Subject: A small submarine for our lake surveys

Hello,

We study the fauna of mountain lakes and need a small yellow research submarine to carry sensors where our divers can't go. We want one boat. The budget is small, so it should be cheap by research standards.

One person carries it to the water and lifts it out by whatever stands up on top, so 10 kg is the limit. It travels whole in a case 1.4 m long and 350 mm wide and high inside.

It works in fresh water from 4 to 25 °C, down to 20 m, sealed to IP68 at that depth. We survey under way at 0.6 m/s or a little more, for 2 hours on a charge, and don't need to hover. The operator stands ashore, up to 50 m away, and steers it live from a laptop with an ordinary network socket. Water temperature and depth must show on the screen. We also want to add an instrument of up to 100 g that looks out sideways through the hull.

We can't lose it. If the drive stops or the link fails, it must rise by itself. Somebody standing beside it must be able to stop everything without opening it. Whatever steers it will hit jetties, and must take 50 N pushed square against it near its outer end. Whoever clears weed from the drive may twist its shaft with 0.35 N·m. We change the battery at the lakeside with simple hand tools.

Our workshop is a typical teaching one, with printers, laser cutters, a router, small mills and lathes, sheet and welding tools and an electronics bench. Local firms do casting, moulding, sintering, heat treatment, grinding, plating and composite work for us.

Best regards,
The lake survey group

# The design

## What neutral buoyancy does to the mass limit

A submarine weighs what it displaces, so 10 kg also means 10 litres. A 100 mm hull holds about 7.3 l in its cylinder, 0.5 l in the nose and 0.5 l in the tail cone. Decks, sail and fins bring it to an estimated 9.1 l. At 110 mm and the same length it would be 9.1 × 1.21 = 11 kg, which is too heavy. I take 100 mm.

The load cases are:

- 0.2 MPa outside, at 20 m
- 50 N near a fin's tip, 138 mm from the hull's axis
- 0.35 N·m on the propeller shaft
- about 90 N when the boat is lifted by its top

## Choices that shape the boat

| Question | Chosen | Rejected, and why |
|---|---|---|
| Link | Ethernet cable | Radio: fresh water swallows it within a short distance |
| Diving | Planes, boat 1% light | Tank and pump: hovers, which nobody needs, and must still empty after a failure. Vertical thrusters: more sealed shafts, running all the time |
| Middle of hull | Clear acrylic tube | Metal: no view. Printed with windows: many bonded joints under pressure |
| Holding the ends on | Decks as an outside strap | Rod through the tube: stands in the instrument's view. Threads in acrylic: notches that crack |
| Steering drive | Servos inside, sealed shafts | Servos outside: motors and leads in the water |
| Propeller | Wide and geared | Half the diameter: twice the ideal power for the same thrust at rest |

The planes must beat 100 g of lift, or 1 N. At 0.6 m/s the two bow planes, 0.0099 m² together, give 180 Pa × 0.0099 × 0.8 = 1.4 N at a moderate angle, and the stern planes add to that.

## Clear tube, printed ends

The tube is 100 × 5 mm and 550 long, with 242 mm clear on either side of its middle collar. As a long tube it buckles at E/(4(1−ν²)) × (t/r)³ = 927 × (5/47.5)³ = 1.08 MPa, or about 110 m. Creep may halve that. The printed walls are 4 mm, and carry 0.2 × 48/4 = 2.4 MPa.

Prints are poor seal bores, so none of the hull's large O-rings runs in one. Each end has a turned PVC plug. Its spigot carries two 87 × 3 O-rings in the tube's bored mouth. Its other end screws into the printed section and squeezes a face ring from 3 to 2.4 mm against a milled rim. A toothed plate on the ballast locks the plug against unscrewing.

## A strap that air can push against

The two decks are screwed to bow and tail, and an M5 rod joins them. The rod is tightened to a stop, and a spring then sets the pull: 18 N/mm × 3.5 mm = 63 N, whatever the torque. Each deck is also pinned to a collar at its end of the tube. A bead in each of these two lies in a keyway and stops twist.

Trapped air could push the ends off. A relief valve opens at 0.15 bar, which is 0.015 × π × 46² = 100 N on a plug. The spring covers 63 N of that, and O-ring friction must hold the rest, or the ends move out by 37/18 = 2 mm until the spring holds it all.

## A sail to lift by

The boat balances (2.4 × 212 + 2.3 × 900 + 4.3 × 605) / 9.0 = 576 mm from the nose, and the sail's middle stands at 577 mm. A sail 190 mm further forward would hang the boat more than 50° bow-up. The fore deck reaches back under the sail, and a third collar, at the middle of the tube, takes the pull there. Held by the fore collar alone, that deck would have to carry 90 N × 258 mm = 23 N·m.

9 kg can slip from a wet hand on smooth sides, so a groove up to 5 mm deep runs along each side of the sail, under a solid lip for the fingers. Grooves, lip and collar cost about 39 g of lift. The ballast is cast 0.3 mm smaller in radius, which gives 38 g back, and five trim plates forward and seven aft keep the boat level.

## Fins that hit jetties

Each blade has its own 5 mm shaft in a bonded brass gland with an acetal bush and an O-ring. Taken to the brass bore, 50 N × 100 mm = 5 N·m, and 5,000/12 = 420 MPa. Annealed stainless would bend, so the shafts are hardened 420, which then yields above 1,000 MPa. In the blade, just past the shaft's end, 2,600/386 = 7 MPa, before the notch at the socket's end.

The blades pivot at mid-chord, so one shape serves both sides, but the water then tries to turn them further.

| Axis | Needed at 0.8 m/s, before seal friction | Servo, rated |
|---|---|---|
| Bow planes | 3.2 N × 14 mm = 0.04 N·m | 0.12 N·m |
| Stern planes | 3.5 N × 14 mm = 0.05 N·m | 0.12 N·m |
| Rudder | half of that, 0.025 N·m | 0.12 N·m |

Horn and lever both have 14 mm arms, so the blade follows the servo 1:1 over ±30°.

## Propeller line

A 9.7:1 gear motor drives a six-bladed propeller of 75 mm pitch, about 120 mm across. At 0.09 N·m it turns near 690 rpm, which is 0.86 m/s before slip. The driver's 1.9 A limit keeps a fouled propeller to about 0.13 N·m.

The shaft runs in a greased bronze cartridge with two lip seals, which unscrews from outside when the seals wear. The aluminium motor mount slips over the brass stern tube. It lines up the shafts and carries the motor's heat to the water, away from the print.

## Weight in the bilge, and trim

Two bronze castings, 2.4 and 2.3 kg, lie low at both ends and leave the tube empty. Twelve 16 g steel plates trim the boat. Each stack keeps at least one, so ten can come off: 160 g of payload.

## Power, leads and the stop

An 11.1 V, 3.5 Ah pack holds 39 Wh. It lies in the bow under the main board, and the power board sits on the aft ballast. Leads cross in a clear channel at the tube's crown, with slack coiled in the fore plug so that the ends draw off.

The tether is 5.5 mm thick and displaces 23.8 g/m. A foamed cable of 23 to 24 g/m therefore hangs at most 12 g on the boat over 50 m. A clamp inside the hull takes its pull.

A magnet key on the aft collar holds a reed switch closed through the hull. Pulling the key out cuts every drive.

## Making one boat

For one boat no injection mould pays. Forms come from printers, and close fits from machined parts or milled faces.

| Pieces | Material | Process | What it asks of the shape |
|---|---|---|---|
| Nose, forward section, tail section, cone | PLA | Filament printing, epoxy sealed | Seal faces that a cutter can reach |
| Fins, sail, propeller, collars, cradles, horns, trays, battery strap, key | PLA | Filament printing | A flat face to stand on |
| Decks, 498 and 229 mm | PA12 | Powder sintering | Open underneath |
| Tube, conduit | Acrylic | Sawn; tube mouths bored, keyways milled | Stock sections |
| End plugs, tether sleeve | PVC | Turned; plugs also fluted and threaded | Round forms |
| Fin and propeller shafts | Stainless 420 | Turned, milled, hardened, ground | Short flats, full round at the seals |
| Nose tip; tie rod; spring | Stainless 316; 316; 304 | Turned; threaded; coiled | Stock bar and wire |
| Glands, joiners, stern tube, propeller hub | Brass | Turned | Bar sizes |
| Levers; pushrods | Brass | Milled; threaded | Flat faces; plain rod |
| Bushes | Acetal | Turned | Press fits |
| Seal cartridge | Phosphor bronze | Turned, flats milled | Spanner flats |
| Ballast | Phosphor bronze | Cast, part milled | Only the lands, top, ends and the aft one's neck fit |
| Motor mount | Aluminium | Turned, drilled | One axis |
| Trim and lock plates | Steel | Laser cut | Flat |
| Boards | FR4 | Etched | Bought modules on top |

Servos, motor, battery, modules, sensors, seals, valve, coupling and fasteners are bought.

## Order of assembly and service

Glands and stern tube are bonded into the hull first. Drive, levers and servos are then fitted to the open cone and linked there, before the tail section slides over them. Ballast and boards follow, then the plugs. Bow and tail push into the tube, the nose screws on, and the decks are fitted. The vent then closes the hull, and fins, propeller and key go on from outside.

To change the battery, open the vent through its well in the fore deck, unscrew the nose by hand, take out the strap's two screws and pull the plug.

## Check against the brief

| Target | Verdict |
|---|---|
| Case 1,400 × 350 × 350 | Met: 1,224 × 286 × 271 mm |
| 10 kg | Met for the boat: 9.0 kg; its 50 m of tether weighs another 1.2 kg, and the survey group has to say whether the limit covers both, 10.2 kg |
| 20 m, IP68 | To be tested; the tube has ample margin, the prints are the doubt |
| 0.6 m/s | To be tested |
| 4 to 25 °C | To be tested: a stalled motor may warm its mount by 25 K, and PLA softens near 55 °C |
| 2 h | To be tested: 39 Wh gives 19 W for 2 h; at full thrust the motor takes 1.4 A, or 15.5 W, which leaves about 4 W for servos and electronics; cold cells give less, so the run must be made at 4 °C |
| 50 m, network socket | Not shown: Ethernet reaches 100 m, but 50 m out and 20 m down is √(50² + 20²) = 54 m, so the tether must be longer than 50 m and its weight worked out again; the steering program is still to be written |
| Temperature and depth | Met in hardware, with a sensor for each; the display is still to be written |
| 100 g instrument, side view | Missed: the plates allow 160 g beside the middle collar, and the tube gives the view, but nothing holds or feeds the instrument |
| Rises by itself | To be tested when trimming; 100 g of lift planned, of which 25 °C water takes 27 g against 4 °C, though the plastic hull swells with the warmth and gives about as much back. If the link fails, the controller must stop the motor: that program, with a watchdog, has yet to be written |
| Not to be lost | Missed: nothing warns the operator of a leak |
| Stop from outside | To be tested: the reed must close through the hull; neither it nor the power switch that it works is in the model yet |
| 50 N on a fin | To be tested: the shaft holds, the blade's socket and the bonded glands are unproven. At a blade's edge, 25 mm off the shaft, 50 N makes 1.25 N·m, and the servo stalls at 0.3: each linkage needs a part that slips first |
| 0.35 N·m on the shaft | To be tested: the coupling is rated at 0.4 N·m and the gear motor stalls at 0.38, but the set screws have no rating |
| Lifting by the top | To be tested: by the sum above the boat hangs level from its sail, but grip and fixings are unproven |
| Battery at the lakeside | To be tested: two cross-head screwdrivers are enough if wet hands can turn the nose against its face ring |
| Cheap | Not costed: the parts list must be priced, and the survey group has to name its budget |
| Yellow | Met: printed hull, sail and fins; the decks are black and the tube is clear |

These weak spots stay open:

- PLA creeps under load and softens in a hot car. The walls' creep at 2.4 MPa has to be worked out, and the survey group asked about hot cars; if they can't be ruled out, the prints need a plastic such as ASA.
- The strap relies partly on O-ring friction against trapped air. It needs a valve that opens at 0.09 bar, or 100 N from the spring.

To be done before release, as the model that follows has none of it yet:

1. No sensor reports a leak; one shows only through the tube, and 100 ml takes all the lift. Water probes in bow, tube and tail must warn the operator, and the controller needs an input for them. Its eleven pins are all taken: four by the network, two by the sensors' bus, three by the servos and two by the motor driver. The probes therefore need an input chip on that bus. Its place, and leads that draw off with the ends, have to be worked out.
2. The instrument must get its bracket, lead and connector, within the 160 − 100 = 60 g that the plates leave. The survey group has to name the instrument first, as its size, supply and signals decide all three.
3. The reed and the power switch that it works must be added to the power board.
4. Each linkage must get its slipping part, set between the servo's rated 0.12 N·m and the 0.3 N·m at which it stalls.

design.py (build123d, millimetres) builds the pieces and their assembly, and ends with product, the parts list, where each made piece names the folder of its shop programs. Its other words: bodies: what moves as one, the first standing still; joins: how the copies of a body hold; joints: a tree, each at 0 in the pose drawn; loops: pins that close a linkage; cables: drawn only; order: each copy with the way it comes from, and how far; show: about six seconds of the product at work; yearly: how many are made in a year; spec: the ratings, loads, sizes and flows of such a product; drives: what moves each axis; balances: it walks, flies, swims or balances. Part 1 of 3:

FILE: design.py
import math

from build123d import *


# Stations (y) run aft from the point of the nose tip, heights (z) rise from the hull's axis, +x is port.
PORT, STARBOARD, AFT, AHEAD, UP, DOWN = (1, 0, 0), (-1, 0, 0), (0, 1, 0), (0, -1, 0), (0, 0, 1), (0, 0, -1)
CUT = Mode.SUBTRACT
FOOT = (Align.CENTER, Align.CENTER, Align.MIN)
FACE = (Align.CENTER, Align.MIN, Align.MIN)
ALONG = Rotation(-90, 0, 0)  # turns z aft

# Hull, for a working depth of 20 m
HULL_R, WALL = 50, 4
BORE_R = HULL_R - WALL
NOSE_Y, NOSE_CURVE, NOSE_END = 8, 83, 100
RING_GAP, RING_CORD, RING_SEAT_R = 2.4, 3, 47
SEAM, SEAMS_Y = 0.3, (150, 279)
TUBE_Y, TUBE_LENGTH = 301, 550
TUBE_WALL, TUBE_SEAT = 5, 25  # it buckles at 110 m, or 55 m after creep; its mouths are bored to BORE_R
CONE_Y, CONE_LENGTH, CONE_END_R = 1032, 164, 11
PUSH_FIT, GLUE_LINE, LEAD_IN = 0.2, 0.2, 0.5  # a side; the glue line outlasts a print's scatter
SEAL_LEAD_IN = 0.8

# Flange of the tail cone: an 89 x 2 O-ring, and four screws from inside whose lugs end in locating collars
CONE_BORE_R, CONE_RING, CONE_CORD, CONE_GROOVE = 42, 89, 2, (2.8, 1.5)
CONE_SCREW_R, CONE_LUG, CONE_BOSS, CONE_COLLAR_D, CONE_COLLAR = 38, 8, 12, 7, 1.5
CONE_SCREWS = [(CONE_SCREW_R * math.sin(math.radians(a)), CONE_SCREW_R * math.cos(math.radians(a))) for a in (45, 135, 225, 315)]

# Hull thread, 92 x 4 trapezoid, in the tail section's mouth
THREAD_PITCH, THREAD_DEPTH, THREAD_BASE, THREAD_PLAY = 4, 1.4, 3.4, 0.3
NOSE_TURNS, MOUTH_TURNS, THREAD_START, FLANK_SHIFT = 3, 4, 3, 0.25
NECK_LENGTH, NECK_BORE_R = 18, 40.5
NECK_R = BORE_R - THREAD_DEPTH - THREAD_PLAY

# Nose tip
TIP_D, TIP_COLLAR_D, TIP_SEAT = 5, 9, 0.6
TIP_SHANK_D, TIP_SEAT_D, TIP_SHANK, TIP_FLOOR = 7.4, 7.5, 12, 5  # the shank stands on the floor of its seat
TIP_GROOVE_D, TIP_GROOVE, TIP_GROOVE_Z = 5.1, 2, 8  # for a 4.8 x 1.5 O-ring
TIP_WELL_D, TIP_WELL = 3.2, 16  # well for the temperature sensor

# End plugs: a spigot with two 87 x 3 O-rings for the clear tube, and a thread with a 94 x 3 O-ring for the printed section
PLUG_D, PLUG_BORE, PLUG_SPIGOT, PLUG_FLANGE, PLUG_NECK, PLUG_RELIEF = 91.7, 76, 24, 6, 22, 6
GROOVE_D, GROOVE_WIDTH, GROOVES = 87.2, 4.15, (7, 16)
# Flutes along the bore take a face spanner, which seats the plug with 8 N m, and then the teeth of a lock plate on the ballast
FLUTES, FLUTE_D, FLUTE_R = 24, 6, 37.5
LOCK_THICK, LOCK_TEETH, LOCK_TOOTH_D, LOCK_SLOT = 2.66, (-60, -30, 0, 30, 60), 5.2, 6
PLUG_STOP = PLUG_SPIGOT + PLUG_FLANGE
FORE_END, TAIL_Y = TUBE_Y - PLUG_FLANGE, TUBE_Y + TUBE_LENGTH + PLUG_FLANGE
FORE_PLUG_Y, AFT_PLUG_Y = FORE_END + PLUG_STOP, TAIL_Y - PLUG_STOP

# Collars, decks and sail
COLLAR_R, COLLAR_KEY_Z, COLLAR_LAP, FORE_COLLAR, AFT_COLLAR = 54, 58, 25, 33, 44
FORE_COLLAR_Y, AFT_COLLAR_Y = TUBE_Y + COLLAR_LAP, TUBE_Y + TUBE_LENGTH - COLLAR_LAP
KEYWAY_D, KEYWAY_Z = 4, 50.8  # a bead in each collar lies in a keyway at the tube's crown
LUG, LUG_X, LUG_Z, CROSS_SCREW_Z = 16, 10, 69, 63.5  # a screw from starboard pins each deck to its collar
LIFT_COLLAR_Y = TUBE_Y + (TUBE_LENGTH + LUG) / 2  # a third collar, at the middle of the tube, takes the sail's pull
DECK_WIDTH, DECK_Z, DECK_WALL, DECK_END_WALL = 41, 75, 3, 5
FORE_DECK_Y, FORE_DECK, FORE_RAMP, FORE_TOE_Z, FORE_SCREW_Y = 172, 498, 51, 51.5, 182
AFT_DECK_Y, AFT_DECK, AFT_RAMP, AFT_TOE_Z, AFT_SCREW_Y = 962, 229, 112, 53, 954
DECK_SCREW_X, DECK_SEAT_Z, DECK_SEAT_D = 11, 57.5, 9.5
DECK_INSERT_Z, DECK_HOLE_Z, BOSS_D, BOSS_Z = 47.5, 40, 11, 36
AIR_HOLE_D, AIR_HOLES = 4, 7
ROD_D, ROD_Z, ROD_LENGTH, ROD_THREADS, ROD_PLAY = 5, 66, 105, (20, 36), 0.5
DECK_GAP = (FORE_DECK_Y + FORE_DECK, AFT_DECK_Y - AFT_DECK)
# The tie rod is screwed in to a stop, and a spring of 18 N/mm in the aft deck then sets its pull to 63 N
ROD_Y, ROD_LIFT, WASHER = DECK_GAP[0] - 14, 1.5, 1
SPRING_WIRE, SPRING_D, SPRING_COILS, SPRING_FREE, SPRING_FITTED = 1.5, 10, 4, 16.5, 13
SPRING_Y = DECK_GAP[1] + DECK_END_WALL + WASHER
SAIL_Y, SAIL_HEIGHT, SAIL_WALL, SAIL_EDGE = 488, 53, 2.4, 2  # its middle stands over the boat's balance point
SAIL_SIDE = [(0, 0), (7, 4), (12, 18), (14.5, 55), (13, 115), (9.5, 160), (6, 174), (0, 178)]
SAIL_ROOM = [(0, 2.5), (5, 5.5), (9.5, 18.5), (12, 55), (10.5, 115), (7, 159.5), (4, 172.5), (0, 175.5)]
# Sections (x, z) of the finger groove in each side, and of what groove and lip take from the hollow; both die out where the sail narrows
SAIL_GRIP = [(9.5, 40), (16, 40), (16, 17.5), (9.5, 24)]
SAIL_LIP = [(7.1, 54), (16, 54), (16, 14.1), (7.1, 23)]
SAIL_SCREWS, SAIL_PEG_D, SAIL_PEG, SAIL_PEG_AFT = (40, 130), 4, 3, 8

# Planes and rudder
BOW_Y, BOW_Z, STERN_Y, TRAVEL = 247, 24, 1087, 30
BOW_ROOT, STERN_ROOT, ROOT_GAP, HALF_SPAN, TIP_ROUND = 54, 45, 1, 143, 7
ROOT_CHORD, ROOT_THICK, TIP_CHORD, TIP_THICK = 61, 9, 51, 7.5
ROOT_BOSS_D, RIDGE_D, RIDGE_END_D, RIDGE_LENGTH = 14.5, 12, 7.5, 54
AXIS_Z = HALF_SPAN

# Shafts, glands and linkages of the planes and rudder
SHAFT_D, SHAFT_PLAY, SHAFT_FLAT, SOCKET_DEPTH, LEVER_FLAT = 5, 0.04, 1.7, 40, 5
GLAND_LENGTH, GLAND_D, GLAND_NECK_D, GLAND_HEAD, GLAND_SEAT_D, GLAND_SEAT = 21.8, 10, 8, 12, 7.5, 7.2
BUSH_LENGTH, BUSH_FLANGE, BUSH_BORE, BUSH_PRESS = 5, 0.8, 5.1, 0.08
SHAFT_RING_BORE, SHAFT_RING_CORD = 4.8, 1.5
JOINER_D, JOINER_LENGTH, JOINER_SCREW_X, HALF_SHAFT_START = 12, 22, 6, 0.5
JOINER_SCREWS = (JOINER_LENGTH / 2 - JOINER_SCREW_X, JOINER_LENGTH / 2 + JOINER_SCREW_X)
ARM, LEVER_HUB_D, LEVER_END_D, LEVER_THICK = 14, 13, 7, 6
BALL_D, BALL_WIDTH, LINK_LENGTH, LINK_THREAD, PUSHROD_D, PUSHROD_THREAD = 4.8, 6, 15, 7, 2, 10
LEVER_X = ARM + (BALL_WIDTH + LEVER_THICK) / 2
STOCK_START = JOINER_LENGTH / 2
LEVER_BOSS_D, LEVER_BOSS = 10, LEVER_X - LEVER_THICK / 2 - STOCK_START
FORK_THICK, FORK_WALL, FORK_REACH, FORK_PLAY, FORK_BEVEL = 4, 3, 4, 0.3, 5

# Servos: heights run from the seat of the lugs toward the hull's wall
SERVO_SEAT, SERVO_WIDTH, SERVO_FRONT, SERVO_LENGTH = 22, 12, -6, 23
SERVO_LUGS, SERVO_LUG, SERVO_BOTTOM, SERVO_LEAD_Z = (-8.5, 19.5), 2.5, 18.4, 15.5
HORN_FACE, HORN_THICK, HORN_WIDTH, STOCK_HORN = -14, 3.2, 8.6, (17, 5, 1.5)
HORN_PAD = ARM - SERVO_SEAT - BALL_WIDTH / 2
CRADLE_WIDTH, CRADLE_SPINE, CRADLE_HEIGHT, CRADLE_FRONT, CRADLE_BACK = 17, 2, 12, -20, 25
TONGUE, CRADLE_SCREW_Z, BRACKET = (10, 2, 10), 5, 12
BOW_SERVO_Y, TAIL_SERVO_Y = (y + BRACKET / 2 - CRADLE_FRONT for y in (FORE_SCREW_Y, AFT_SCREW_Y))
BOW_SERVO_Z = BOW_Z - 2 * ARM
# The tail's cradles stand on the cone, with the levers that they work; the tail section slides over them, and its brackets steady their noses
FOOT_WIDTH, FOOT_THICK, FOOT_HEIGHT, FOOT_SCREW_X, FOOT_SCREW_Z, FOOT_PAD_Z, FOOT_PAD = 38, 5, 14, 14, 31, 26, 10
FOOT_SCREWS = [(side * FOOT_SCREW_X, level * FOOT_SCREW_Z) for level in (1, -1) for side in (1, -1)]
CRADLE_NOSE, CRADLE_NOSE_TAPER, CRADLE_PLAY = 6, 3, 0.4

# Propeller; each blade row is radius, chord, thickness, sweep
PROP_BLADES, PROP_PITCH, PROP_PHASE, BLADE_Y = 6, 75, 103, 6
HUB_D, HUB_LENGTH, HUB_TAPER, HUB_END_D = 20, 24, 10, 13
BLADE = [(7, 11, 3.6, -2), (16, 14, 3.2, -3.5), (26, 19, 2.9, -2.5), (36, 24.5, 2.6, 0.5), (44, 27.5, 2.4, 4.5), (50, 27, 2.2, 8), (54.5, 21.5, 2, 11), (57, 12.5, 1.6, 13)]

# Propeller drive
MOTOR_Y, MOTOR_D, MOTOR_LENGTH, MOTOR_SHAFT, MOTOR_HOLES, MOTOR_TAG_Z = 1150, 25, 48, 12, 17, 9
MOUNT_D, MOUNT_WALL, MOUNT_FLANGE_D, MOUNT_FLANGE, MOUNT_SEAT_Y, MOUNT_SCREW_R = 29, 3, 46, 4, 1126, 19.5
MOUNT_NECK_D, MOUNT_NECK_BORE, MOUNT_LAP, MOUNT_ROOM, MOUNT_PILOT_D, MOUNT_WINDOW_D, MOUNT_FLOOR = 20, 14, 8, 0.5, 7.1, 6.5, 1.5
MOUNT_SCREWS = [(MOUNT_SCREW_R * math.sin(math.radians(a)), MOUNT_SCREW_R * math.cos(math.radians(a))) for a in (0, 120, 240)]
DRIVE_D, DRIVE_FLAT, DRIVE_NOTCH = 4, 1.5, 5
COUPLER_D, COUPLER_LENGTH, COUPLER_HUB, COUPLER_SCREWS = 12, 18, 5.5, (2.5, 15.5)
STERN_TUBE_D, STERN_TUBE_BORE, STERN_TUBE_LENGTH, STERN_THREAD, STERN_FLANGE_D, STERN_FLANGE = 16, 12, 22, 7, 18, 1.5
CARTRIDGE_LENGTH, CARTRIDGE_BODY, CARTRIDGE_THREAD_D, CARTRIDGE_PLAY = 23.5, 13, 10, 0.06
CARTRIDGE_HEAD_D, CARTRIDGE_HEAD, CARTRIDGE_FLATS = 16, 2.5, 13
CARTRIDGE_GROOVE_D, CARTRIDGE_GROOVE, CARTRIDGE_GROOVE_Z = 9.6, 2, 10
SEAL_D, LIP_SEAL, SEAL_WASHER, SEAL_FLOOR, STERN_BUSH, STERN_BUSH_BORE = 8, 3, 0.5, 8, 3.5, 4.1
THRUST_WASHER, END_FLOAT = 0.8, 0.2
CONE_END = CONE_Y + CONE_LENGTH
STERN_TUBE_Y = CONE_END - STERN_TUBE_LENGTH
MOUNT_END = STERN_TUBE_Y + MOUNT_LAP - MOTOR_Y
COUPLER_Y = CONE_END - CARTRIDGE_LENGTH - END_FLOAT - THRUST_WASHER - COUPLER_LENGTH
PROP_Y = CONE_END + CARTRIDGE_HEAD + BUSH_FLANGE + END_FLOAT + THRUST_WASHER
HUB_FLATS, HUB_SOCKET, HUB_SCREW = 10, 20, 14
PROP_SHAFT_Y = COUPLER_Y + COUPLER_LENGTH - COUPLER_HUB - 1
PROP_SHAFT = PROP_Y + HUB_SOCKET - 1.5 - PROP_SHAFT_Y
PROP_NOTCHES = [(y - PROP_SHAFT_Y - DRIVE_NOTCH / 2, y - PROP_SHAFT_Y + DRIVE_NOTCH / 2) for y in (COUPLER_Y + COUPLER_SCREWS[1], PROP_Y + HUB_SCREW)]

# Conduit: a clear channel in the tube's crown, in the lee of the decks, wide enough to pass the leads' plugs
CONDUIT, CONDUIT_WALL, CONDUIT_Y, CONDUIT_LENGTH = (30, 12), 1.5, 360, 425
CONDUIT_Z = math.sqrt((HULL_R - TUBE_WALL) ** 2 - (CONDUIT[0] / 2) ** 2) - CONDUIT[1]

# Ballast: lengths of solid segment section in the bilge at both ends, which leave the clear tube empty
# Their round stays as cast, and touches nothing: they slide on two milled lands, under their milled tops
BALLAST_R, BALLAST_LAND_R, BALLAST_NECK_R, FORE_BALLAST_TOP, AFT_BALLAST_TOP = 42.7, 41, 37, -6, 2
BALLAST_SCREWS, BALLAST_THREAD, BALLAST_DRILL = [(-14, -20), (14, -20)], 13, 17
RIB_Y, RIB, RIB_TOP, RIB_HOLE_D, RAIL_ANGLE, RAIL, RAIL_RAMP = 147, 5, -12, 6.5, 35, 6, 8
LEDGE_X, LEDGE_THICK, LEDGE_PLAY = 39, 4, 0.7
FORE_BALLAST_Y = RIB_Y + RIB
FORE_BALLAST = FORE_END - PLUG_NECK - 1 - FORE_BALLAST_Y
# Two rubber pads keep the aft ballast's shoulder on the aft plug, so that a bump at the bow goes straight into the tube
AFT_BALLAST_Y, AFT_BALLAST = 852, 93
BALLAST_NECK = TAIL_Y + PLUG_NECK - AFT_BALLAST_Y
BUFFER_D, BUFFER, BUFFER_SQUEEZE, BUFFER_X, BUFFER_Z = 12, 6, 0.8, 13, -33
BUFFER_Y = AFT_BALLAST_Y + AFT_BALLAST + BUFFER - BUFFER_SQUEEZE
BUTTRESS_X, BUTTRESS_TOP, BUTTRESS_RAMP = (14, 23), -25, 40
# Trim: each ballast takes from one to twelve plates of 16 g under its lock plate, on the face that looks into the clear tube. They set the boat level
# and 1% light, so that it rises when the drive stops, and come off again for a payload
TRIM_THICK, TRIM_ROUND, TRIM_HOLE_D, FORE_PLATES, AFT_PLATES, TRIM_THREAD, TRIM_DRILL = 1.21, 2, 5.5, 5, 7, 22, 26

# Boards, battery and their trays
BOARD_THICK, BOARD_HOLE_D, BOARD_INSET, POST_D, PILOT_D, PILOT = 1.6, 3.2, 4, 7, 2.4, 7
MAIN_BOARD, MAIN_Y, MAIN_Z = (80, 45), 103, -1
POWER_BOARD, POWER_Y = (92, 58), 874
BATTERY, BATTERY_EDGE, BATTERY_Z, BATTERY_PLAY = (56, 70, 20), 9, -20, 0.4
FORE_TRAY_WALL, FORE_FLANGE, BATTERY_STOP = 2, 4, 10
FORE_TRAY = BATTERY_STOP + BATTERY[1] + BATTERY_PLAY + FORE_FLANGE
BATTERY_Y = RIB_Y - FORE_FLANGE - BATTERY_STOP - BATTERY[1]
STRAP, STRAP_X, STRAP_Z = (9, 3), 32.5, -15
AFT_TRAY, AFT_TRAY_POST, AFT_TRAY_SCREWS, TRAY_THREAD, TRAY_DRILL = 3.6, 7, (10, 56), 10, 14
BULKHEAD_R, BULKHEAD, BULKHEAD_Y, BULKHEAD_WINDOW, BULKHEAD_SLOT = 37, 3, 846, (42, 16), (59, 10)
POWER_Z = AFT_BALLAST_TOP + AFT_TRAY_POST
SOCKET_HEIGHT, XH_HEIGHT, VH_HEIGHT = 11, 9.8, 16.5
SIDE_XH, SIDE_VH = (24.9, 11.5, 6.1), (7.9, 17.5, 8.5)  # along the pins, from the pins to the plug's back, high
CONTROLLER_ROWS, NETWORK_ROWS, ATTITUDE_ROW, DRIVER_ROWS = 15.24, 20.32, 6.5, 15
JACK, JACK_MOUTH, NET_PLUG = (16, 21, 13.5), -12, (11.7, 22, 8)
BATTERY_PLUG, BATTERY_PLUG_AT = (5.2, 20, 10.2), (-27.5, 92, -5)
TIE_WIDTH, TIE_THICK, TIE_AFT, TIE_DROP = 2.5, 1, 5, 1.6
# Parts on the boards: x, y and turn from the board's middle
ON_MAIN = {"controller": (-24, 6, 0), "network": (9, 6, 0), "probe": (-24, -14, 0), "bow": (-9, -14, 0), "loom": (30, 0, 90)}
ON_POWER = {"battery": (-32.5, 13.5, 270), "loom": (-37, -6, 270), "motor": (40, -14, 90), "stern": (41, -1, 90), "rudder": (41, 11, 90), "depth": (30, 3, 90),
            "attitude": (-3, 18, 0), "driver": (24.5, -16.5, 0), "reed": (-28, 26, 180)}

# Magnet key in a socket on the aft collar's starboard side, abreast of the reed: 30 mm off, it gives the reed 3 mT, twice what closes it
KEY_D, KEY_LENGTH, KEY_GRIP, KEY_X, KEY_Z, KEY_SOCKET, KEY_WALL, KEY_PLAY = 11, 42, 10, -57, 10, 32, 2, 0.3
MAGNET_D, MAGNET, KEEPER = 8, 20, 1

# Openings in the hull
# The tether is two-pair Ethernet cable in a foamed PUR jacket, 23 to 24 g/m: neutral in fresh water, so that none of it hangs on the boat
TETHER_D, TETHER_X, TETHER_Y = 5.5, 28, 199
TETHER_SLEEVE_D, TETHER_SLEEVE, TETHER_SEAT_Z, TETHER_BORE, POTTING_D, POTTING = 10, 15, 30, 5.8, 7, 12
TETHER_FLOOR, TETHER_CLAMP, CLAMP_D, CLAMP_EAR, CLAMP_POCKET = 3, 5, 6.7, (4, 3), 2
VENT_Y, VENT_WELL_D = 237, 9  # a well in the fore deck, down to the vent screw
PAD_Z, PAD_D, PAD_FOOT_Z, VENT_SEAL, RELIEF_Y = 50.5, 13, 39.5, 0.8, 258  # vent screw and relief valve, under the fore deck
DEPTH_Y, DEPTH_D, DEPTH_SHANK, DEPTH_BOSS_D, DEPTH_BOSS_Z = 905, 10, 18, 22, 41  # under the aft deck
DEPTH_RING, DEPTH_CORD, DEPTH_GROOVE, DEPTH_WASHER = 11, 1.8, 1.4, 2


def outline(points, plane=Plane.XY):
    with BuildSketch(plane) as sketch:
        Polygon(*points, align=None)
    return sketch.sketch


def disc(d, centre, way):
    with BuildSketch(Plane(centre, z_dir=way)) as sketch:
        Circle(d / 2)
    return sketch.sketch


def oval(along, across, plane):
    with BuildSketch(plane) as sketch:
        Ellipse(along / 2, across / 2)
    return sketch.sketch


def flatted(d, flat, plane):
    """A round with one flat toward -y."""
    with BuildSketch(plane) as sketch:
        Circle(d / 2)
        with Locations((0, -flat)):
            Rectangle(d, d, align=(Align.CENTER, Align.MAX), mode=CUT)
    return sketch.sketch


def turned(profile):
    """The half section (radius, z) of a piece that is round about z."""
    return outline(profile, Plane.XZ)


def thread_ridge(root_r, rise, start, turns, place=Location()):
    """A right-hand trapezoid thread about the z of place, standing on a wall of radius root_r."""
    way, crest = math.copysign(1, rise), THREAD_BASE - 2 * THREAD_DEPTH
    sunk = root_r - 0.4 * way
    side = [(sunk, THREAD_BASE / 2 + 0.2), (root_r - 0.2 * way, THREAD_BASE / 2 + 0.2), (root_r + rise, crest / 2)]
    with BuildPart() as turn:
        sweep(turned(side + [(r, -z) for r, z in reversed(side)]), Helix(THREAD_PITCH, THREAD_PITCH, root_r), is_frenet=True)
    return [place * Location((0, 0, start + k * THREAD_PITCH)) * turn.part for k in range(turns)]


def mouth_thread(y, inward, x_dir):
    """Takes an end plug, and is drawn up against its flank."""
    return thread_ridge(BORE_R, -THREAD_DEPTH, THREAD_START + FLANK_SHIFT, MOUTH_TURNS, Plane((0, y, 0), x_dir=x_dir, z_dir=inward).location)


def ballast_guides(start, end, top):
    """The ballast slides in on two rails, and under two ledges that take an upward knock."""
    wall = BORE_R + 1
    rail = [(start - RAIL_RAMP, -wall), (end + RAIL_RAMP, -wall), (end, -BALLAST_LAND_R), (start, -BALLAST_LAND_R)]
    ledge = [(wall, start), (LEDGE_X, start + 10), (LEDGE_X, end - 10), (wall, end)]
    with BuildPart() as part:
        for side in (1, -1):
            extrude(outline(rail, Plane(Location((0, 0, 0), (0, side * RAIL_ANGLE, 0)) * Plane.YZ.location)), RAIL / 2, both=True)
            extrude(outline([(side * x, y) for x, y in ledge], Plane.XY.offset(top + LEDGE_PLAY)), LEDGE_THICK, dir=UP)
    return part.part


def lever_fork():
    """Hangs from the wall, open aft, and holds the bow lever's boss in line with the glands until the shaft is in."""
    r = LEVER_BOSS_D / 2 + FORK_PLAY
    with BuildPart() as part:
        with BuildSketch(Plane.YZ.offset(-ARM)) as section:
            with Locations((-r - FORK_WALL, -r - FORK_WALL)):
                Rectangle(r + FORK_WALL + FORK_REACH, r + FORK_WALL + BORE_R - LEAD_IN - BOW_Z, align=Align.MIN)
            # The lower jaw is bevelled, so that the ball link swings clear of it
            chamfer(section.vertices().group_by(Axis.Y)[0].sort_by(Axis.X)[0], FORK_BEVEL)
            Circle(r, mode=CUT)
            Polygon((0, r), (FORK_REACH - 1, r), (FORK_REACH, r + 1), (FORK_REACH, -r - 1), (FORK_REACH - 1, -r), (0, -r), align=None, mode=CUT)
        extrude(amount=FORK_THICK / 2, both=True)
    return part.part


def root_fairing():
    """Like the boss and the hole below, it runs inward along -x from the root's face."""
    with BuildPart() as part:
        extrude(oval(ROOT_CHORD, ROOT_THICK, Plane.YZ), -GLAND_LENGTH)
    return part.part


def root_boss():
    with BuildPart() as part:
        extrude(disc(ROOT_BOSS_D, (0, 0, 0), STARBOARD), GLAND_LENGTH - 0.3)
    return part.part


def gland_hole():
    head, neck = GLAND_D / 2 + GLUE_LINE, GLAND_NECK_D / 2 + GLUE_LINE
    with BuildPart() as part:
        revolve(outline([(-GLAND_LENGTH, 0), (0, 0), (0, head + 0.3), (-0.3, head), (-GLAND_HEAD, head), (-GLAND_HEAD, neck), (-GLAND_LENGTH, neck)]), Axis.X)
    return part.part


def servo_bracket(seat_z):
    """Hangs from the wall, with a notch for the cradle's tongue and the hole for its screw."""
    with BuildPart() as part:
        with Locations((0, 0, seat_z)):
            Box(CRADLE_WIDTH, BRACKET, BORE_R + 1 - seat_z, align=FOOT)
        with Locations((0, BRACKET / 2 - TONGUE[1], seat_z)):
            Box(TONGUE[0] + 2 * PUSH_FIT, TONGUE[1], TONGUE[2] + PUSH_FIT, align=FACE, mode=CUT)
        extrude(disc(3.4, (0, -BRACKET / 2, seat_z + CRADLE_SCREW_Z), AFT), BRACKET, mode=CUT)
    return part.part


def tail_bracket():
    """Hangs from the wall, with a flared notch for the nose of a tail cradle."""
    half, top, mouth = TONGUE[0] / 2 + CRADLE_PLAY, TONGUE[2] + CRADLE_PLAY, BRACKET / 2
    with BuildPart() as part:
        with Locations((0, 0, SERVO_SEAT)):
            Box(CRADLE_WIDTH, BRACKET, BORE_R + 1 - SERVO_SEAT, align=FOOT)
        side = [(half, mouth - CRADLE_NOSE), (half, mouth - 1), (half + 1, mouth)]
        extrude(outline(side + [(-x, y) for x, y in reversed(side)], Plane.XY.offset(SERVO_SEAT)), top, dir=UP, mode=CUT)
    return part.part


def buttress():
    """Seats the aft ballast's pads low in the bilge, and runs out along the wall on both sides of the rudder's servo."""
    face, back = (AFT_SCREW_Y + way * BRACKET / 2 - TAIL_Y for way in (-1, 1))
    inner, outer = BUTTRESS_X
    with BuildPart() as part:
        for side in (1, -1):
            extrude(outline([(face, -HULL_R), (back + BUTTRESS_RAMP, -HULL_R), (back + BUTTRESS_RAMP, -BORE_R), (back, BUTTRESS_TOP), (face, BUTTRESS_TOP)],
                            Plane.YZ.offset(side * inner)), outer - inner, dir=(side, 0, 0))
            with Locations((side * (inner + CRADLE_WIDTH / 2) / 2, face, -HULL_R)):
                Box(inner - CRADLE_WIDTH / 2, BRACKET, HULL_R + BUTTRESS_TOP, align=FACE)
        extrude(disc(2 * (BORE_R + 1), (0, 0, 0), AFT), CONE_Y - TAIL_Y, mode=Mode.INTERSECT)
    return part.part


def nose_section(inset):
    """The half section of the nose, inset from its skin; the skin's point is at y = 0."""
    r, length = HULL_R - inset, NOSE_END - NOSE_Y
    with BuildSketch() as sketch:
        with Locations((0, NOSE_CURVE)):
            Ellipse(r, NOSE_CURVE - inset)
        Rectangle(r, NOSE_CURVE, align=Align.MIN, mode=Mode.INTERSECT)
        with Locations((0, NOSE_CURVE)):
            Rectangle(r, length - NOSE_CURVE, align=Align.MIN)
    return sketch.sketch


def make_nose():
    length = NOSE_END - NOSE_Y
    with BuildPart() as part:
        revolve(nose_section(0), Axis.Y)
        revolve(nose_section(WALL), Axis.Y, mode=CUT)
        # Boss and blind seat for the tip, with a way for the sensor's lead
        extrude(disc(TIP_SHANK_D + 18, (0, WALL, 0), AFT), 2.8)
        extrude(disc(TIP_SHANK_D + 8, (0, WALL, 0), AFT), TIP_SEAT + TIP_SHANK + TIP_FLOOR - WALL)
        extrude(disc(3 * TIP_COLLAR_D, (0, TIP_SEAT, 0), AHEAD), 1, mode=CUT)
        with Locations(Plane((0, TIP_SEAT, 0), z_dir=AHEAD)):
            CounterBoreHole(TIP_WELL_D / 2 + PUSH_FIT, TIP_SEAT_D / 2, TIP_SHANK, TIP_SHANK + TIP_FLOOR)
            CounterSinkHole(1, TIP_SEAT_D / 2 + 0.2, 5, 60)
        # Half a pitch from the neck's thread, drawn up against its flank
        add(thread_ridge(BORE_R, -THREAD_DEPTH, length - NECK_LENGTH + THREAD_PITCH + THREAD_PLAY - FLANK_SHIFT, NOSE_TURNS, ALONG))
    return part.part


def make_forward_section():
    length, rib = FORE_END - NOSE_END, RIB_Y - NOSE_END
    roots = [Location((0, BOW_Y - NOSE_END, BOW_Z), (0, turn, 0)) * Pos(BOW_ROOT) for turn in (0, 180)]
    screws = [(side * DECK_SCREW_X, FORE_SCREW_Y - NOSE_END) for side in (1, -1)]
    tether = (TETHER_X, TETHER_Y - NOSE_END)
    with BuildPart() as part:
        revolve(outline([(0, -NECK_LENGTH), (NECK_R - LEAD_IN, -NECK_LENGTH), (NECK_R, LEAD_IN - NECK_LENGTH), (NECK_R, 0), (RING_SEAT_R, 0),
                         (RING_SEAT_R, RING_GAP), (HULL_R, RING_GAP), (HULL_R, length), (0, length)]), Axis.Y)
        for y in (seam - NOSE_END for seam in SEAMS_Y):
            revolve(outline([(HULL_R - SEAM, y), (HULL_R + SEAM, y - 2 * SEAM), (HULL_R + SEAM, y + 2 * SEAM)]), Axis.Y, mode=CUT)
        add([root * root_fairing() for root in roots])
        revolve(outline([(0, -NECK_LENGTH), (NECK_BORE_R, -NECK_LENGTH), (NECK_BORE_R, 6), (BORE_R, 13), (BORE_R, length), (0, length)]), Axis.Y, mode=CUT)
        add([root * root_boss() for root in roots])
        add([root * gland_hole() for root in roots], mode=CUT)
        add(Location((0, BOW_Y - NOSE_END, BOW_Z)) * lever_fork())
        # Servo bracket between the bosses of the deck screws
        add(Location((0, FORE_SCREW_Y - NOSE_END, 0)) * servo_bracket(SERVO_SEAT + BOW_SERVO_Z))
        for x, y in screws:
            extrude(disc(BOSS_D, (x, y, BOSS_Z), UP), BORE_R + 0.5 - BOSS_Z)
            extrude(disc(5, (x, y, DECK_HOLE_Z), UP), HULL_R, mode=CUT)
        # Seats of the vent screw and the relief valve
        for y, insert_d in ((VENT_Y - NOSE_END, 5), (RELIEF_Y - NOSE_END, 6)):
            extrude(disc(PAD_D, (0, y, PAD_FOOT_Z), UP), PAD_Z - PAD_FOOT_Z)
            with Locations((0, y, PAD_Z)):
                CounterBoreHole(1.25, insert_d / 2, 9, PAD_Z - PAD_FOOT_Z)
        # Seat of the tether's sleeve, and under it a pocket for the clamp and its ear
        floor = (*tether, TETHER_SEAT_Z - TETHER_FLOOR)
        with BuildPart():
            extrude(disc(TETHER_SLEEVE_D + 6, (*tether, floor[2] - CLAMP_POCKET), UP), HULL_R)
            extrude(disc(2 * BORE_R + WALL, (0, 0, 0), AFT), length, mode=Mode.INTERSECT)
        extrude(disc(TETHER_SLEEVE_D + 2 * GLUE_LINE, (*tether, TETHER_SEAT_Z), UP), HULL_R, mode=CUT)
        extrude(disc(TETHER_D + LEAD_IN, (*tether, TETHER_SEAT_Z), DOWN), TETHER_FLOOR, mode=CUT)
        extrude(disc(CLAMP_D + 2 * GLUE_LINE, floor, DOWN), CLAMP_POCKET, mode=CUT)
        with Locations(Plane(floor, x_dir=PORT, z_dir=DOWN)):
            Box(CLAMP_EAR[0] + 2 * GLUE_LINE, TETHER_D / 2 + CLAMP_EAR[1] + GLUE_LINE, CLAMP_POCKET, align=FACE, mode=CUT)
        # Rib and guides that carry the ballast
        extrude(bilge(BORE_R + 1, RIB_TOP, rib), RIB, dir=AFT)
        for x, z in BALLAST_SCREWS:
            extrude(disc(RIB_HOLE_D, (x, rib, z), AFT), RIB, mode=CUT)
        add(ballast_guides(rib + RIB, rib + RIB + FORE_BALLAST - RAIL_RAMP, FORE_BALLAST_TOP))
        add(thread_ridge(NECK_R, THREAD_DEPTH, THREAD_PITCH / 2 - NECK_LENGTH + THREAD_PLAY, NOSE_TURNS, ALONG))
        add(mouth_thread(length, AHEAD, PORT))
    return part.part


def make_tail_section():
    length, depth = CONE_Y - TAIL_Y, (0, DEPTH_Y - TAIL_Y)
    groove_r, (groove_width, groove_depth) = CONE_RING / 2, CONE_GROOVE
    with BuildPart() as part:
        revolve(outline([(BORE_R, 0), (HULL_R, 0), (HULL_R, length - SEAM), (HULL_R - SEAM, length), (CONE_BORE_R + LEAD_IN, length),
                         (CONE_BORE_R, length - LEAD_IN), (CONE_BORE_R, length - CONE_LUG), (BORE_R, length - CONE_LUG - 5)]), Axis.Y)
        for x, z in CONE_SCREWS:
            extrude(disc(BOSS_D, (x, length, z), AHEAD), CONE_LUG)
            extrude(disc(CONE_COLLAR_D, (x, length, z), AFT), CONE_COLLAR, taper=10)
            extrude(disc(4.3, (x, length - CONE_LUG, z), AFT), CONE_LUG + CONE_COLLAR, mode=CUT)
            extrude(disc(8.6, (x, length - CONE_LUG, z), AHEAD), 5, mode=CUT)
        revolve(outline([(groove_r, length), (groove_r, length - groove_depth), (groove_r + groove_width, length - groove_depth), (groove_r + groove_width, length)]),
                Axis.Y, mode=CUT)
        # Two servo brackets face each other, the upper one between the bosses of the deck screws
        add([Location((0, AFT_SCREW_Y - TAIL_Y, 0), (0, turn, 0)) * tail_bracket() for turn in (0, 180)])
        # Guides that carry the ballast, and seats for its two pads
        add(ballast_guides(PLUG_NECK + 1 + RAIL_RAMP, AFT_BALLAST_Y + AFT_BALLAST - TAIL_Y, AFT_BALLAST_TOP))
        add(buttress())
        for side in (1, -1):
            extrude(disc(BUFFER_D + 1, (side * BUFFER_X, BUFFER_Y - TAIL_Y, BUFFER_Z), AHEAD), BUFFER, mode=CUT)
        for side in (1, -1):
            extrude(disc(BOSS_D, (side * DECK_SCREW_X, AFT_SCREW_Y - TAIL_Y, BOSS_Z), UP), BORE_R + 0.5 - BOSS_Z)
            extrude(disc(5, (side * DECK_SCREW_X, AFT_SCREW_Y - TAIL_Y, DECK_HOLE_Z), UP), HULL_R, mode=CUT)
        # Boss of the depth sensor
        extrude(disc(DEPTH_BOSS_D, (*depth, DEPTH_BOSS_Z), UP), PAD_Z - DEPTH_BOSS_Z)
        extrude(disc(DEPTH_D + 2 * PUSH_FIT, (*depth, DEPTH_BOSS_Z), UP), HULL_R, mode=CUT)
        add(mouth_thread(0, AFT, STARBOARD))
    return part.part


def cone_r(y):
    return HULL_R - (HULL_R - CONE_END_R) * y / CONE_LENGTH


def make_tail_cone():
    seat, floor, neck_end = MOUNT_SEAT_Y - CONE_Y, MOTOR_Y + MOUNT_WALL + MOUNT_ROOM - CONE_Y, MOTOR_Y + MOUNT_END + MOUNT_ROOM - CONE_Y
    mount_r, neck_r = MOUNT_D / 2 + MOUNT_ROOM, MOUNT_NECK_D / 2 + MOUNT_ROOM
    tube_r, flange_r, recess = STERN_TUBE_D / 2 + GLUE_LINE, STERN_FLANGE_D / 2 + GLUE_LINE, CONE_LENGTH - STERN_FLANGE - 0.3
    roots = [Location((0, STERN_Y - CONE_Y, 0), (0, turn, 0)) * Pos(STERN_ROOT) for turn in (0, 180, 90)]
    with BuildPart() as part:
        revolve(outline([(0, 0), (HULL_R - SEAM, 0), (cone_r(SEAM), SEAM), (CONE_END_R, CONE_LENGTH), (0, CONE_LENGTH)]), Axis.Y)
        add([root * root_fairing() for root in roots])
        # Flange, room, seat of the motor mount and bore of the stern tube
        revolve(outline([(0, 0), (CONE_BORE_R, 0), (CONE_BORE_R, CONE_BOSS + 5), (cone_r(seat) - WALL, seat), (mount_r + LEAD_IN, seat), (mount_r, seat + LEAD_IN),
                         (mount_r, floor), (neck_r, floor + 6), (neck_r, neck_end), (tube_r, neck_end + 3), (tube_r, recess), (flange_r, recess),
                         (flange_r, CONE_LENGTH), (0, CONE_LENGTH)]), Axis.Y, mode=CUT)
        for x, z in CONE_SCREWS:
            extrude(disc(BOSS_D, (x, 0, z), AFT), CONE_BOSS)
            with Locations(Plane((x, 0, z), z_dir=AHEAD)):
                CounterBoreHole(2.5, CONE_COLLAR_D / 2 + PUSH_FIT, CONE_COLLAR + PUSH_FIT, CONE_BOSS - 2)
        add([root * root_boss() for root in roots])
        add([root * gland_hole() for root in roots], mode=CUT)
        for x, z in MOUNT_SCREWS:
            extrude(disc(4, (x, seat, z), AFT), 7.5, mode=CUT)
        # Pads for the feet of the tail cradles, each with a notch for the tongue
        for turn in (0, 180):
            with BuildPart():
                with Locations(Location((0, 0, 0), (0, turn, 0)) * Pos(0, 0, FOOT_PAD_Z)):
                    Box(FOOT_WIDTH, FOOT_PAD, HULL_R, align=FACE)
                    Box(TONGUE[0] + 2 * PUSH_FIT, TONGUE[1] + LEAD_IN, SERVO_SEAT + TONGUE[2] + PUSH_FIT - FOOT_PAD_Z, align=FACE, mode=CUT)
                extrude(disc(2 * (CONE_BORE_R + 1), (0, 0, 0), AFT), FOOT_PAD, mode=Mode.INTERSECT)
        for x, z in FOOT_SCREWS:
            extrude(disc(4, (x, 0, z), AFT), 7.5, mode=CUT)
    return part.part


def make_hull_tube():
    """The mouths lead the O-rings in at 30 degrees; y is up."""
    mouth, inner_r = SEAL_LEAD_IN / math.tan(math.radians(30)), HULL_R - TUBE_WALL
    end = [(HULL_R, 0), (BORE_R + SEAL_LEAD_IN, 0), (BORE_R, mouth), (BORE_R, TUBE_SEAT), (inner_r, TUBE_SEAT)]
    with BuildPart() as part:
        revolve(turned(end + [(r, TUBE_LENGTH - z) for r, z in reversed(end)]))
        for z, way in ((0, 1), (TUBE_LENGTH, -1)):
            extrude(disc(KEYWAY_D, (0, KEYWAY_Z, z), (0, 0, way)), COLLAR_LAP, mode=CUT)
            with Locations((0, KEYWAY_Z, z + way * COLLAR_LAP)):
                Sphere(KEYWAY_D / 2, mode=CUT)
    return part.part


def plug_blank():
    """z = 0 is the face inside the clear tube. The step is the seat of the face O-ring, and the stop that sets its squeeze."""
    r, crest_r, relief_r, end = PLUG_D / 2, NECK_R + THREAD_DEPTH, NECK_R - PUSH_FIT, PLUG_STOP + PLUG_NECK
    with BuildPart() as part:
        revolve(turned([(PLUG_BORE / 2 + LEAD_IN, 0), (r - SEAL_LEAD_IN, 0), (r, 2), (r, PLUG_SPIGOT), (HULL_R, PLUG_SPIGOT), (HULL_R, PLUG_STOP - RING_GAP),
                        (RING_SEAT_R, PLUG_STOP - RING_GAP), (RING_SEAT_R, PLUG_STOP), (relief_r, PLUG_STOP), (relief_r, PLUG_STOP + PLUG_RELIEF),
                        (crest_r, PLUG_STOP + PLUG_RELIEF), (crest_r, end - 2), (crest_r - 2, end), (PLUG_BORE / 2 + LEAD_IN, end),
                        (PLUG_BORE / 2, end - LEAD_IN), (PLUG_BORE / 2, LEAD_IN)]))
        for z in GROOVES:
            low, high = z - GROOVE_WIDTH / 2, z + GROOVE_WIDTH / 2
            revolve(turned([(GROOVE_D / 2, low), (r, low), (r, high), (GROOVE_D / 2, high)]), mode=CUT)
    return part.part


def make_end_plug():
    with BuildPart() as part:
        add(plug_blank())
        add(thread_ridge(NECK_R + THREAD_DEPTH, -THREAD_DEPTH, PLUG_STOP + THREAD_START, MOUTH_TURNS + 2), mode=CUT)
        with PolarLocations(FLUTE_R, FLUTES):
            Cylinder(FLUTE_D / 2, PLUG_STOP + PLUG_NECK, align=FOOT, mode=CUT)
    return part.part


def collar(length, way):
    """y = 0 is the end toward the middle of the tube; way is 1 if it runs aft from there, and -1 if forward."""
    bore, half, outward = HULL_R + PUSH_FIT, DECK_WIDTH / 2 - DECK_WALL - PUSH_FIT, (0, way, 0)
    relief = COLLAR_LAP + PLUG_FLANGE - RING_GAP - 1
    with BuildPart() as part:
        # The key stands in the deck's hollow, with a lug for the cross screw
        extrude(outline([(-half, 0), (half, 0), (half, COLLAR_KEY_Z - 1), (half - 1, COLLAR_KEY_Z), (1 - half, COLLAR_KEY_Z), (-half, COLLAR_KEY_Z - 1)], Plane.XZ), length, dir=outward)
        lug = LUG_X - PUSH_FIT
        extrude(outline([(-half, 0), (lug, 0), (lug, LUG_Z - 1), (lug - 1, LUG_Z), (1 - half, LUG_Z), (-half, LUG_Z - 1)], Plane.XZ), LUG, dir=outward)
        with Locations(Plane((-half, way * LUG / 2, CROSS_SCREW_Z), z_dir=STARBOARD)):
            CounterBoreHole(4.3 / 2, 2.5, 7, DECK_WIDTH)
        extrude(disc(2 * COLLAR_R, (0, 0, 0), outward), length)
        # The bore widens over the plug's face O-ring
        section = [(0, 0), (bore + LEAD_IN, 0), (bore, LEAD_IN), (bore, relief), (bore + LEAD_IN, relief + LEAD_IN), (bore + LEAD_IN, length), (0, length)]
        revolve(outline([(r, way * y) for r, y in section]), Axis.Y, mode=CUT)
        extrude(disc(KEYWAY_D - 2 * PUSH_FIT, (0, way * LEAD_IN, KEYWAY_Z), outward), COLLAR_LAP - 2 * LEAD_IN)
    return part.part


def make_fore_collar():
    return collar(FORE_COLLAR, -1)


def make_aft_collar():
    mouth, socket_d = (KEY_X, 0, KEY_Z), KEY_D + 2 * KEY_PLAY
    with BuildPart() as part:
        extrude(disc(socket_d + 2 * KEY_WALL, mouth, AFT), KEY_SOCKET + KEEPER + KEY_WALL)
        extrude(disc(2 * COLLAR_R - WALL, (0, 0, 0), AFT), AFT_COLLAR, mode=CUT)
        add(collar(AFT_COLLAR, 1))
        with Locations(Plane(mouth, z_dir=AHEAD)):
            CounterSinkHole(socket_d / 2, socket_d / 2 + LEAD_IN, KEY_SOCKET + KEEPER, 90)
    return part.part


def make_lift_collar():
    """Pinned to the fore deck under the sail; it runs forward from y = 0."""
    half, lug = DECK_WIDTH / 2 - DECK_WALL - PUSH_FIT, LUG_X - PUSH_FIT
    with BuildPart() as part:
        extrude(outline([(-half, 0), (lug, 0), (lug, LUG_Z - 1), (lug - 1, LUG_Z), (1 - half, LUG_Z), (-half, LUG_Z - 1)], Plane.XZ), LUG, dir=AHEAD)
        with Locations(Plane((-half, -LUG / 2, CROSS_SCREW_Z), z_dir=STARBOARD)):
            CounterBoreHole(4.3 / 2, 2.5, 7, DECK_WIDTH)
        extrude(disc(2 * COLLAR_R, (0, 0, 0), AHEAD), LUG)
        extrude(disc(2 * (HULL_R + PUSH_FIT), (0, 0, 0), AHEAD), LUG, mode=CUT)
    return part.part


def make_magnet_key():
    """z = 0 is the face that clings to the keeper; the grip has an eye for a lanyard."""
    with BuildPart() as part:
        Cylinder(KEY_D / 2, KEY_LENGTH, align=FOOT)
        chamfer(part.edges().filter_by(GeomType.CIRCLE), LEAD_IN)
        Cylinder(MAGNET_D / 2 + GLUE_LINE, MAGNET, align=FOOT, mode=CUT)
        with Locations((0, 0, KEY_LENGTH - KEY_GRIP)):
            with GridLocations(KEY_D + 4, 0, 2, 1):
                Box(KEY_D, KEY_D, KEY_GRIP, align=FOOT, mode=CUT)
        extrude(disc(4, (0, 0, KEY_LENGTH - KEY_GRIP / 2), PORT), KEY_D, both=True, mode=CUT)
    return part.part

def deck(length, ramp, toe_z, screw_y, collars, starboard):
    """A free-flooding channel on the hull, from its low toe at y = 0 to the end wall that takes the tie rod."""
    base, ceiling, hollow = HULL_R - 10, DECK_Z - DECK_WALL, screw_y + 8
    hollow_z = toe_z + (DECK_Z - toe_z) * hollow / ramp - DECK_WALL
    with BuildPart() as part:
        extrude(outline([(0, base), (length, base), (length, DECK_Z), (ramp, DECK_Z), (0, toe_z)], Plane.YZ), DECK_WIDTH / 2, both=True)
        chamfer([e for e in part.edges() if abs(e.center().X) > 1 and min(v.Z for v in e.vertices()) > base + 1], LEAD_IN)
        extrude(outline([(hollow, base), (length - DECK_END_WALL, base), (length - DECK_END_WALL, ceiling), (ramp, ceiling), (hollow, hollow_z)], Plane.YZ),
                DECK_WIDTH / 2 - DECK_WALL, both=True, mode=CUT)
        for side in (1, -1):
            seat = (side * DECK_SCREW_X, screw_y, DECK_SEAT_Z)
            extrude(disc(DECK_SEAT_D, seat, DOWN), 7)
            extrude(disc(DECK_SEAT_D, seat, UP), 5, mode=CUT)
            extrude(disc(4.5, seat, DOWN), 15, mode=CUT)
        extrude(disc(2 * HULL_R, (0, 0, 0), AFT), length, mode=CUT)
        for collar_y, collar_length in collars:
            extrude(disc(2 * (COLLAR_R + PUSH_FIT), (0, collar_y + PUSH_FIT, 0), AHEAD), collar_length + 2 * PUSH_FIT, mode=CUT)
            # The cross screw passes the starboard wall, and its tip stands in a pad on the port wall
            pin, pad = (0, collar_y - LUG / 2, CROSS_SCREW_Z), DECK_WIDTH / 2 - DECK_WALL - LUG_X
            with Locations((-starboard * (LUG_X + pad / 2), pin[1], COLLAR_KEY_Z + PUSH_FIT)):
                Box(pad, LUG - 4, ceiling - COLLAR_KEY_Z - PUSH_FIT, align=FOOT)
            extrude(disc(4.3, pin, (starboard, 0, 0)), DECK_WIDTH, mode=CUT)
            extrude(disc(4.3, pin, (-starboard, 0, 0)), LUG_X + pad - 1, mode=CUT)
        extrude(disc(ROD_D + 2 * ROD_PLAY, (0, length, ROD_Z), AHEAD), DECK_END_WALL, mode=CUT)
        # Air holes all along the starboard edge of the ceiling, so that no bubble stays at any pitch, and two flood holes
        last = length - DECK_END_WALL - AIR_HOLE_D
        on_ramp = [(hollow + share * (ramp - hollow), hollow_z + share * (ceiling - hollow_z) - 0.3) for share in (0.1, 0.5)]
        on_flat = [(ramp + n * (last - ramp) / (AIR_HOLES - 1), ceiling) for n in range(AIR_HOLES)]
        for y, z in on_ramp + on_flat + [(y, HULL_R + AIR_HOLE_D) for y in (ramp - LUG, last)]:
            extrude(disc(AIR_HOLE_D, (starboard * (DECK_WIDTH / 2 - DECK_WALL), y, z - AIR_HOLE_D / 2 - 0.1), (starboard, 0, 0)), DECK_WALL, mode=CUT)
    return part.part


# The fore deck is longer than the filament printer's bed, and both decks are sintered in nylon
def make_fore_deck():
    with BuildPart() as part:
        add(deck(FORE_DECK, FORE_RAMP, FORE_TOE_Z, FORE_SCREW_Y - FORE_DECK_Y,
                 [(FORE_COLLAR_Y - FORE_DECK_Y, FORE_COLLAR), (LIFT_COLLAR_Y - FORE_DECK_Y, LUG)], -1))
        # Two cheeks keep the tie rod's lock nut from turning
        with Locations((0, FORE_DECK - DECK_END_WALL, DECK_Z - DECK_WALL)):
            with GridLocations(8 + 2 * PUSH_FIT + DECK_WALL, 0, 2, 1):
                Box(DECK_WALL, 7, 10, align=(Align.CENTER, Align.MAX, Align.MAX))
        # The well leads a driver to the vent screw while the decks still hold the hull shut
        well = (0, VENT_Y - FORE_DECK_Y, DECK_Z)
        extrude(disc(VENT_WELL_D + 4, well, DOWN), DECK_Z - PAD_Z - 2)
        with Locations(well):
            CounterSinkHole(VENT_WELL_D / 2, VENT_WELL_D / 2 + 0.3, DECK_Z - PAD_Z, 90)
        for y in SAIL_SCREWS:
            extrude(disc(4.5, (0, SAIL_Y + y - FORE_DECK_Y, DECK_Z), DOWN), DECK_WALL, mode=CUT)
            extrude(disc(SAIL_PEG_D, (0, SAIL_Y + y + SAIL_PEG_AFT - FORE_DECK_Y, DECK_Z), UP), SAIL_PEG)
        chamfer(part.edges().group_by(Axis.Z)[-1], LEAD_IN)
    return part.part


def make_aft_deck():
    return deck(AFT_DECK, AFT_RAMP, AFT_TOE_Z, AFT_DECK_Y - AFT_SCREW_Y, [(AFT_DECK_Y - AFT_COLLAR_Y, AFT_COLLAR)], 1)


def make_tie_rod():
    with BuildPart() as part:
        Cylinder(ROD_D / 2, ROD_LENGTH, align=FOOT)
        chamfer(part.edges().filter_by(GeomType.CIRCLE), LEAD_IN)
    return part.part


def make_tie_spring():
    with BuildPart() as part:
        Cylinder(SPRING_D / 2, SPRING_FITTED, align=FOOT)
        Cylinder(SPRING_D / 2 - SPRING_WIRE, SPRING_FITTED, align=FOOT, mode=CUT)
    return part.part


def sail_plan(side):
    with BuildSketch() as sketch:
        with BuildLine():
            Spline(*side, *[(-x, y) for x, y in reversed(side[1:-1])], periodic=True)
        make_face()
    return sketch.sketch


def sail_flanks(section):
    """A section (x, z) for port and for starboard, to be drawn out along the sail."""
    return [outline([(side * x, z) for x, z in section], Plane.XZ) for side in (1, -1)]


def sail_room():
    """The hollow between the walls and the two posts for the screws."""
    with BuildPart() as part:
        with BuildSketch():
            add(sail_plan(SAIL_ROOM))
            with Locations(*[(0, y + SAIL_PEG_AFT / 2) for y in SAIL_SCREWS]):
                SlotCenterToCenter(SAIL_PEG_AFT, 9, rotation=90, mode=CUT)
        extrude(amount=SAIL_HEIGHT - SAIL_WALL, dir=UP)
        for flank in sail_flanks(SAIL_LIP):
            extrude(flank, SAIL_SIDE[-1][1], dir=AFT, mode=CUT)
    return part.part


def make_sail():
    with BuildPart() as part:
        extrude(sail_plan(SAIL_SIDE), SAIL_HEIGHT, dir=UP)
        fillet(part.edges().group_by(Axis.Z)[-1], SAIL_EDGE)
        # The fingers hook under a solid lip on each side
        for flank in sail_flanks(SAIL_GRIP):
            extrude(flank, SAIL_SIDE[-1][1], dir=AFT, mode=CUT)
        # Filled with closed-cell foam: a float that can't flood, and helps to keep the boat upright
        add(sail_room(), mode=CUT)
        for y in SAIL_SCREWS:
            extrude(disc(5, (0, y, 0), UP), 9, mode=CUT)
            extrude(disc(SAIL_PEG_D + 2 * PUSH_FIT, (0, y + SAIL_PEG_AFT, 0), UP), SAIL_PEG + 1, mode=CUT)
    return part.part


def blade(root):
    """The same for port and starboard; its span lies along z."""
    def rib(z, chord, thick):
        return oval(chord, thick, Plane((0, 0, z), x_dir=AFT, z_dir=UP))

    taper = HALF_SPAN - root - ROOT_GAP - TIP_ROUND
    tip = [rib(taper + TIP_ROUND * math.sin(a), TIP_CHORD - 2 * TIP_ROUND * (1 - math.cos(a)), TIP_THICK * (0.3 + 0.7 * math.cos(a)))
           for a in (math.radians(a) for a in (0, 20, 40, 60, 80))]
    with BuildPart() as part:
        loft([rib(0, ROOT_CHORD, ROOT_THICK), tip[0]])
        loft(tip)
        Cone(RIDGE_D / 2, RIDGE_END_D / 2, RIDGE_LENGTH, align=FOOT, rotation=(0, 0, 90))
        extrude(flatted(SHAFT_D + 0.3, SHAFT_FLAT + 0.15, Plane.XY), SOCKET_DEPTH, mode=CUT)
        Cone(SHAFT_D / 2 + LEAD_IN, 0, SHAFT_D / 2 + LEAD_IN, align=FOOT, mode=CUT)
    return part.part


def make_bow_plane():
    return blade(BOW_ROOT)


def make_tail_fin():
    return blade(STERN_ROOT)


def hexagon(flats, plane):
    with BuildSketch(plane) as sketch:
        RegularPolygon(flats / 2, 6, major_radius=False)
    return sketch.sketch


def make_propeller():
    """Left-handed, so that its tips trail and shed weed: it drives ahead when it turns anticlockwise as seen from astern, the positive way of its joint."""
    ribs = []
    for r, chord, thick, sweep_back in BLADE:
        angle = math.atan(PROP_PITCH / (2 * math.pi * r))
        ribs.append(oval(chord, thick, Plane((-sweep_back, BLADE_Y, r), x_dir=(math.cos(angle), -math.sin(angle), 0), z_dir=UP)))
    with BuildPart() as one:
        loft(ribs)
    with BuildPart() as part:
        revolve(outline([(0, 0), (HUB_D / 2 - LEAD_IN, 0), (HUB_D / 2, LEAD_IN), (HUB_D / 2, HUB_LENGTH - HUB_TAPER), (HUB_END_D / 2, HUB_LENGTH), (0, HUB_LENGTH)]), Axis.Y)
        add([Rotation(0, 90 - PROP_PHASE + k * 360 / PROP_BLADES, 0) * one.part for k in range(PROP_BLADES)])
        # Socket for the brass hub, and a way to its set screw
        extrude(hexagon(HUB_FLATS + 2 * GLUE_LINE, Plane.XZ), HUB_SOCKET, dir=AFT, mode=CUT)
        extrude(disc(3.4, (0, HUB_SCREW, 0), UP), HUB_D / 2, mode=CUT)
    return part.part


def make_propeller_hub():
    """Carries the torque and the thrust, so that nothing is clamped on the print."""
    with BuildPart() as part:
        extrude(hexagon(HUB_FLATS, Plane.XY), HUB_SOCKET)
        Cylinder(DRIVE_D / 2, HUB_SOCKET, align=FOOT, mode=CUT)
        chamfer(part.edges().filter_by(GeomType.CIRCLE), 0.3)
        extrude(disc(3, (0, 0, HUB_SCREW), AFT), HUB_FLATS, mode=CUT)
    return part.part


def make_nose_tip():
    """z runs forward from the seat on the nose."""
    r, reach = TIP_D / 2, NOSE_Y + TIP_SEAT
    with BuildPart() as part:
        with BuildSketch(Plane.XZ):
            with BuildLine():
                Polyline((0, reach), (0, -TIP_SHANK), (TIP_SHANK_D / 2 - 0.3, -TIP_SHANK), (TIP_SHANK_D / 2, LEAD_IN - TIP_SHANK), (TIP_SHANK_D / 2, 0),
                         (TIP_COLLAR_D / 2, 0), (TIP_COLLAR_D / 2, 0.5), (r, 3), (r, reach - r))
                RadiusArc((r, reach - r), (0, reach), -r)
            make_face()
        revolve()
        low, high = -TIP_GROOVE_Z - TIP_GROOVE / 2, TIP_GROOVE / 2 - TIP_GROOVE_Z
        revolve(turned([(TIP_GROOVE_D / 2, low), (TIP_SHANK_D / 2, low), (TIP_SHANK_D / 2, high), (TIP_GROOVE_D / 2, high)]), mode=CUT)
        well = TIP_WELL - TIP_SHANK
        revolve(turned([(0, -TIP_SHANK), (TIP_WELL_D / 2, -TIP_SHANK), (TIP_WELL_D / 2, well), (0, well + 0.3 * TIP_WELL_D)]), mode=CUT)
    return part.part


def make_tether_sleeve():
    """The tether is potted with epoxy in the wide end."""
    r = TETHER_SLEEVE_D / 2
    with BuildPart() as part:
        revolve(turned([(TETHER_BORE / 2, 0), (r - LEAD_IN, 0), (r, LEAD_IN), (r, TETHER_SLEEVE - 2), (r - 1, TETHER_SLEEVE), (POTTING_D / 2, TETHER_SLEEVE),
                        (POTTING_D / 2, TETHER_SLEEVE - POTTING), (TETHER_BORE / 2, TETHER_SLEEVE - POTTING)]))
    return part.part


def shaft_flats(root, start):
    """From and to along the shaft: the set screws of joiner and lever, then the blade's socket."""
    seats = [(x - LEVER_FLAT / 2, x + LEVER_FLAT / 2) for x in (JOINER_SCREW_X, LEVER_X) if x > start]
    return seats + [(root + ROOT_GAP, root + ROOT_GAP + SOCKET_DEPTH)]
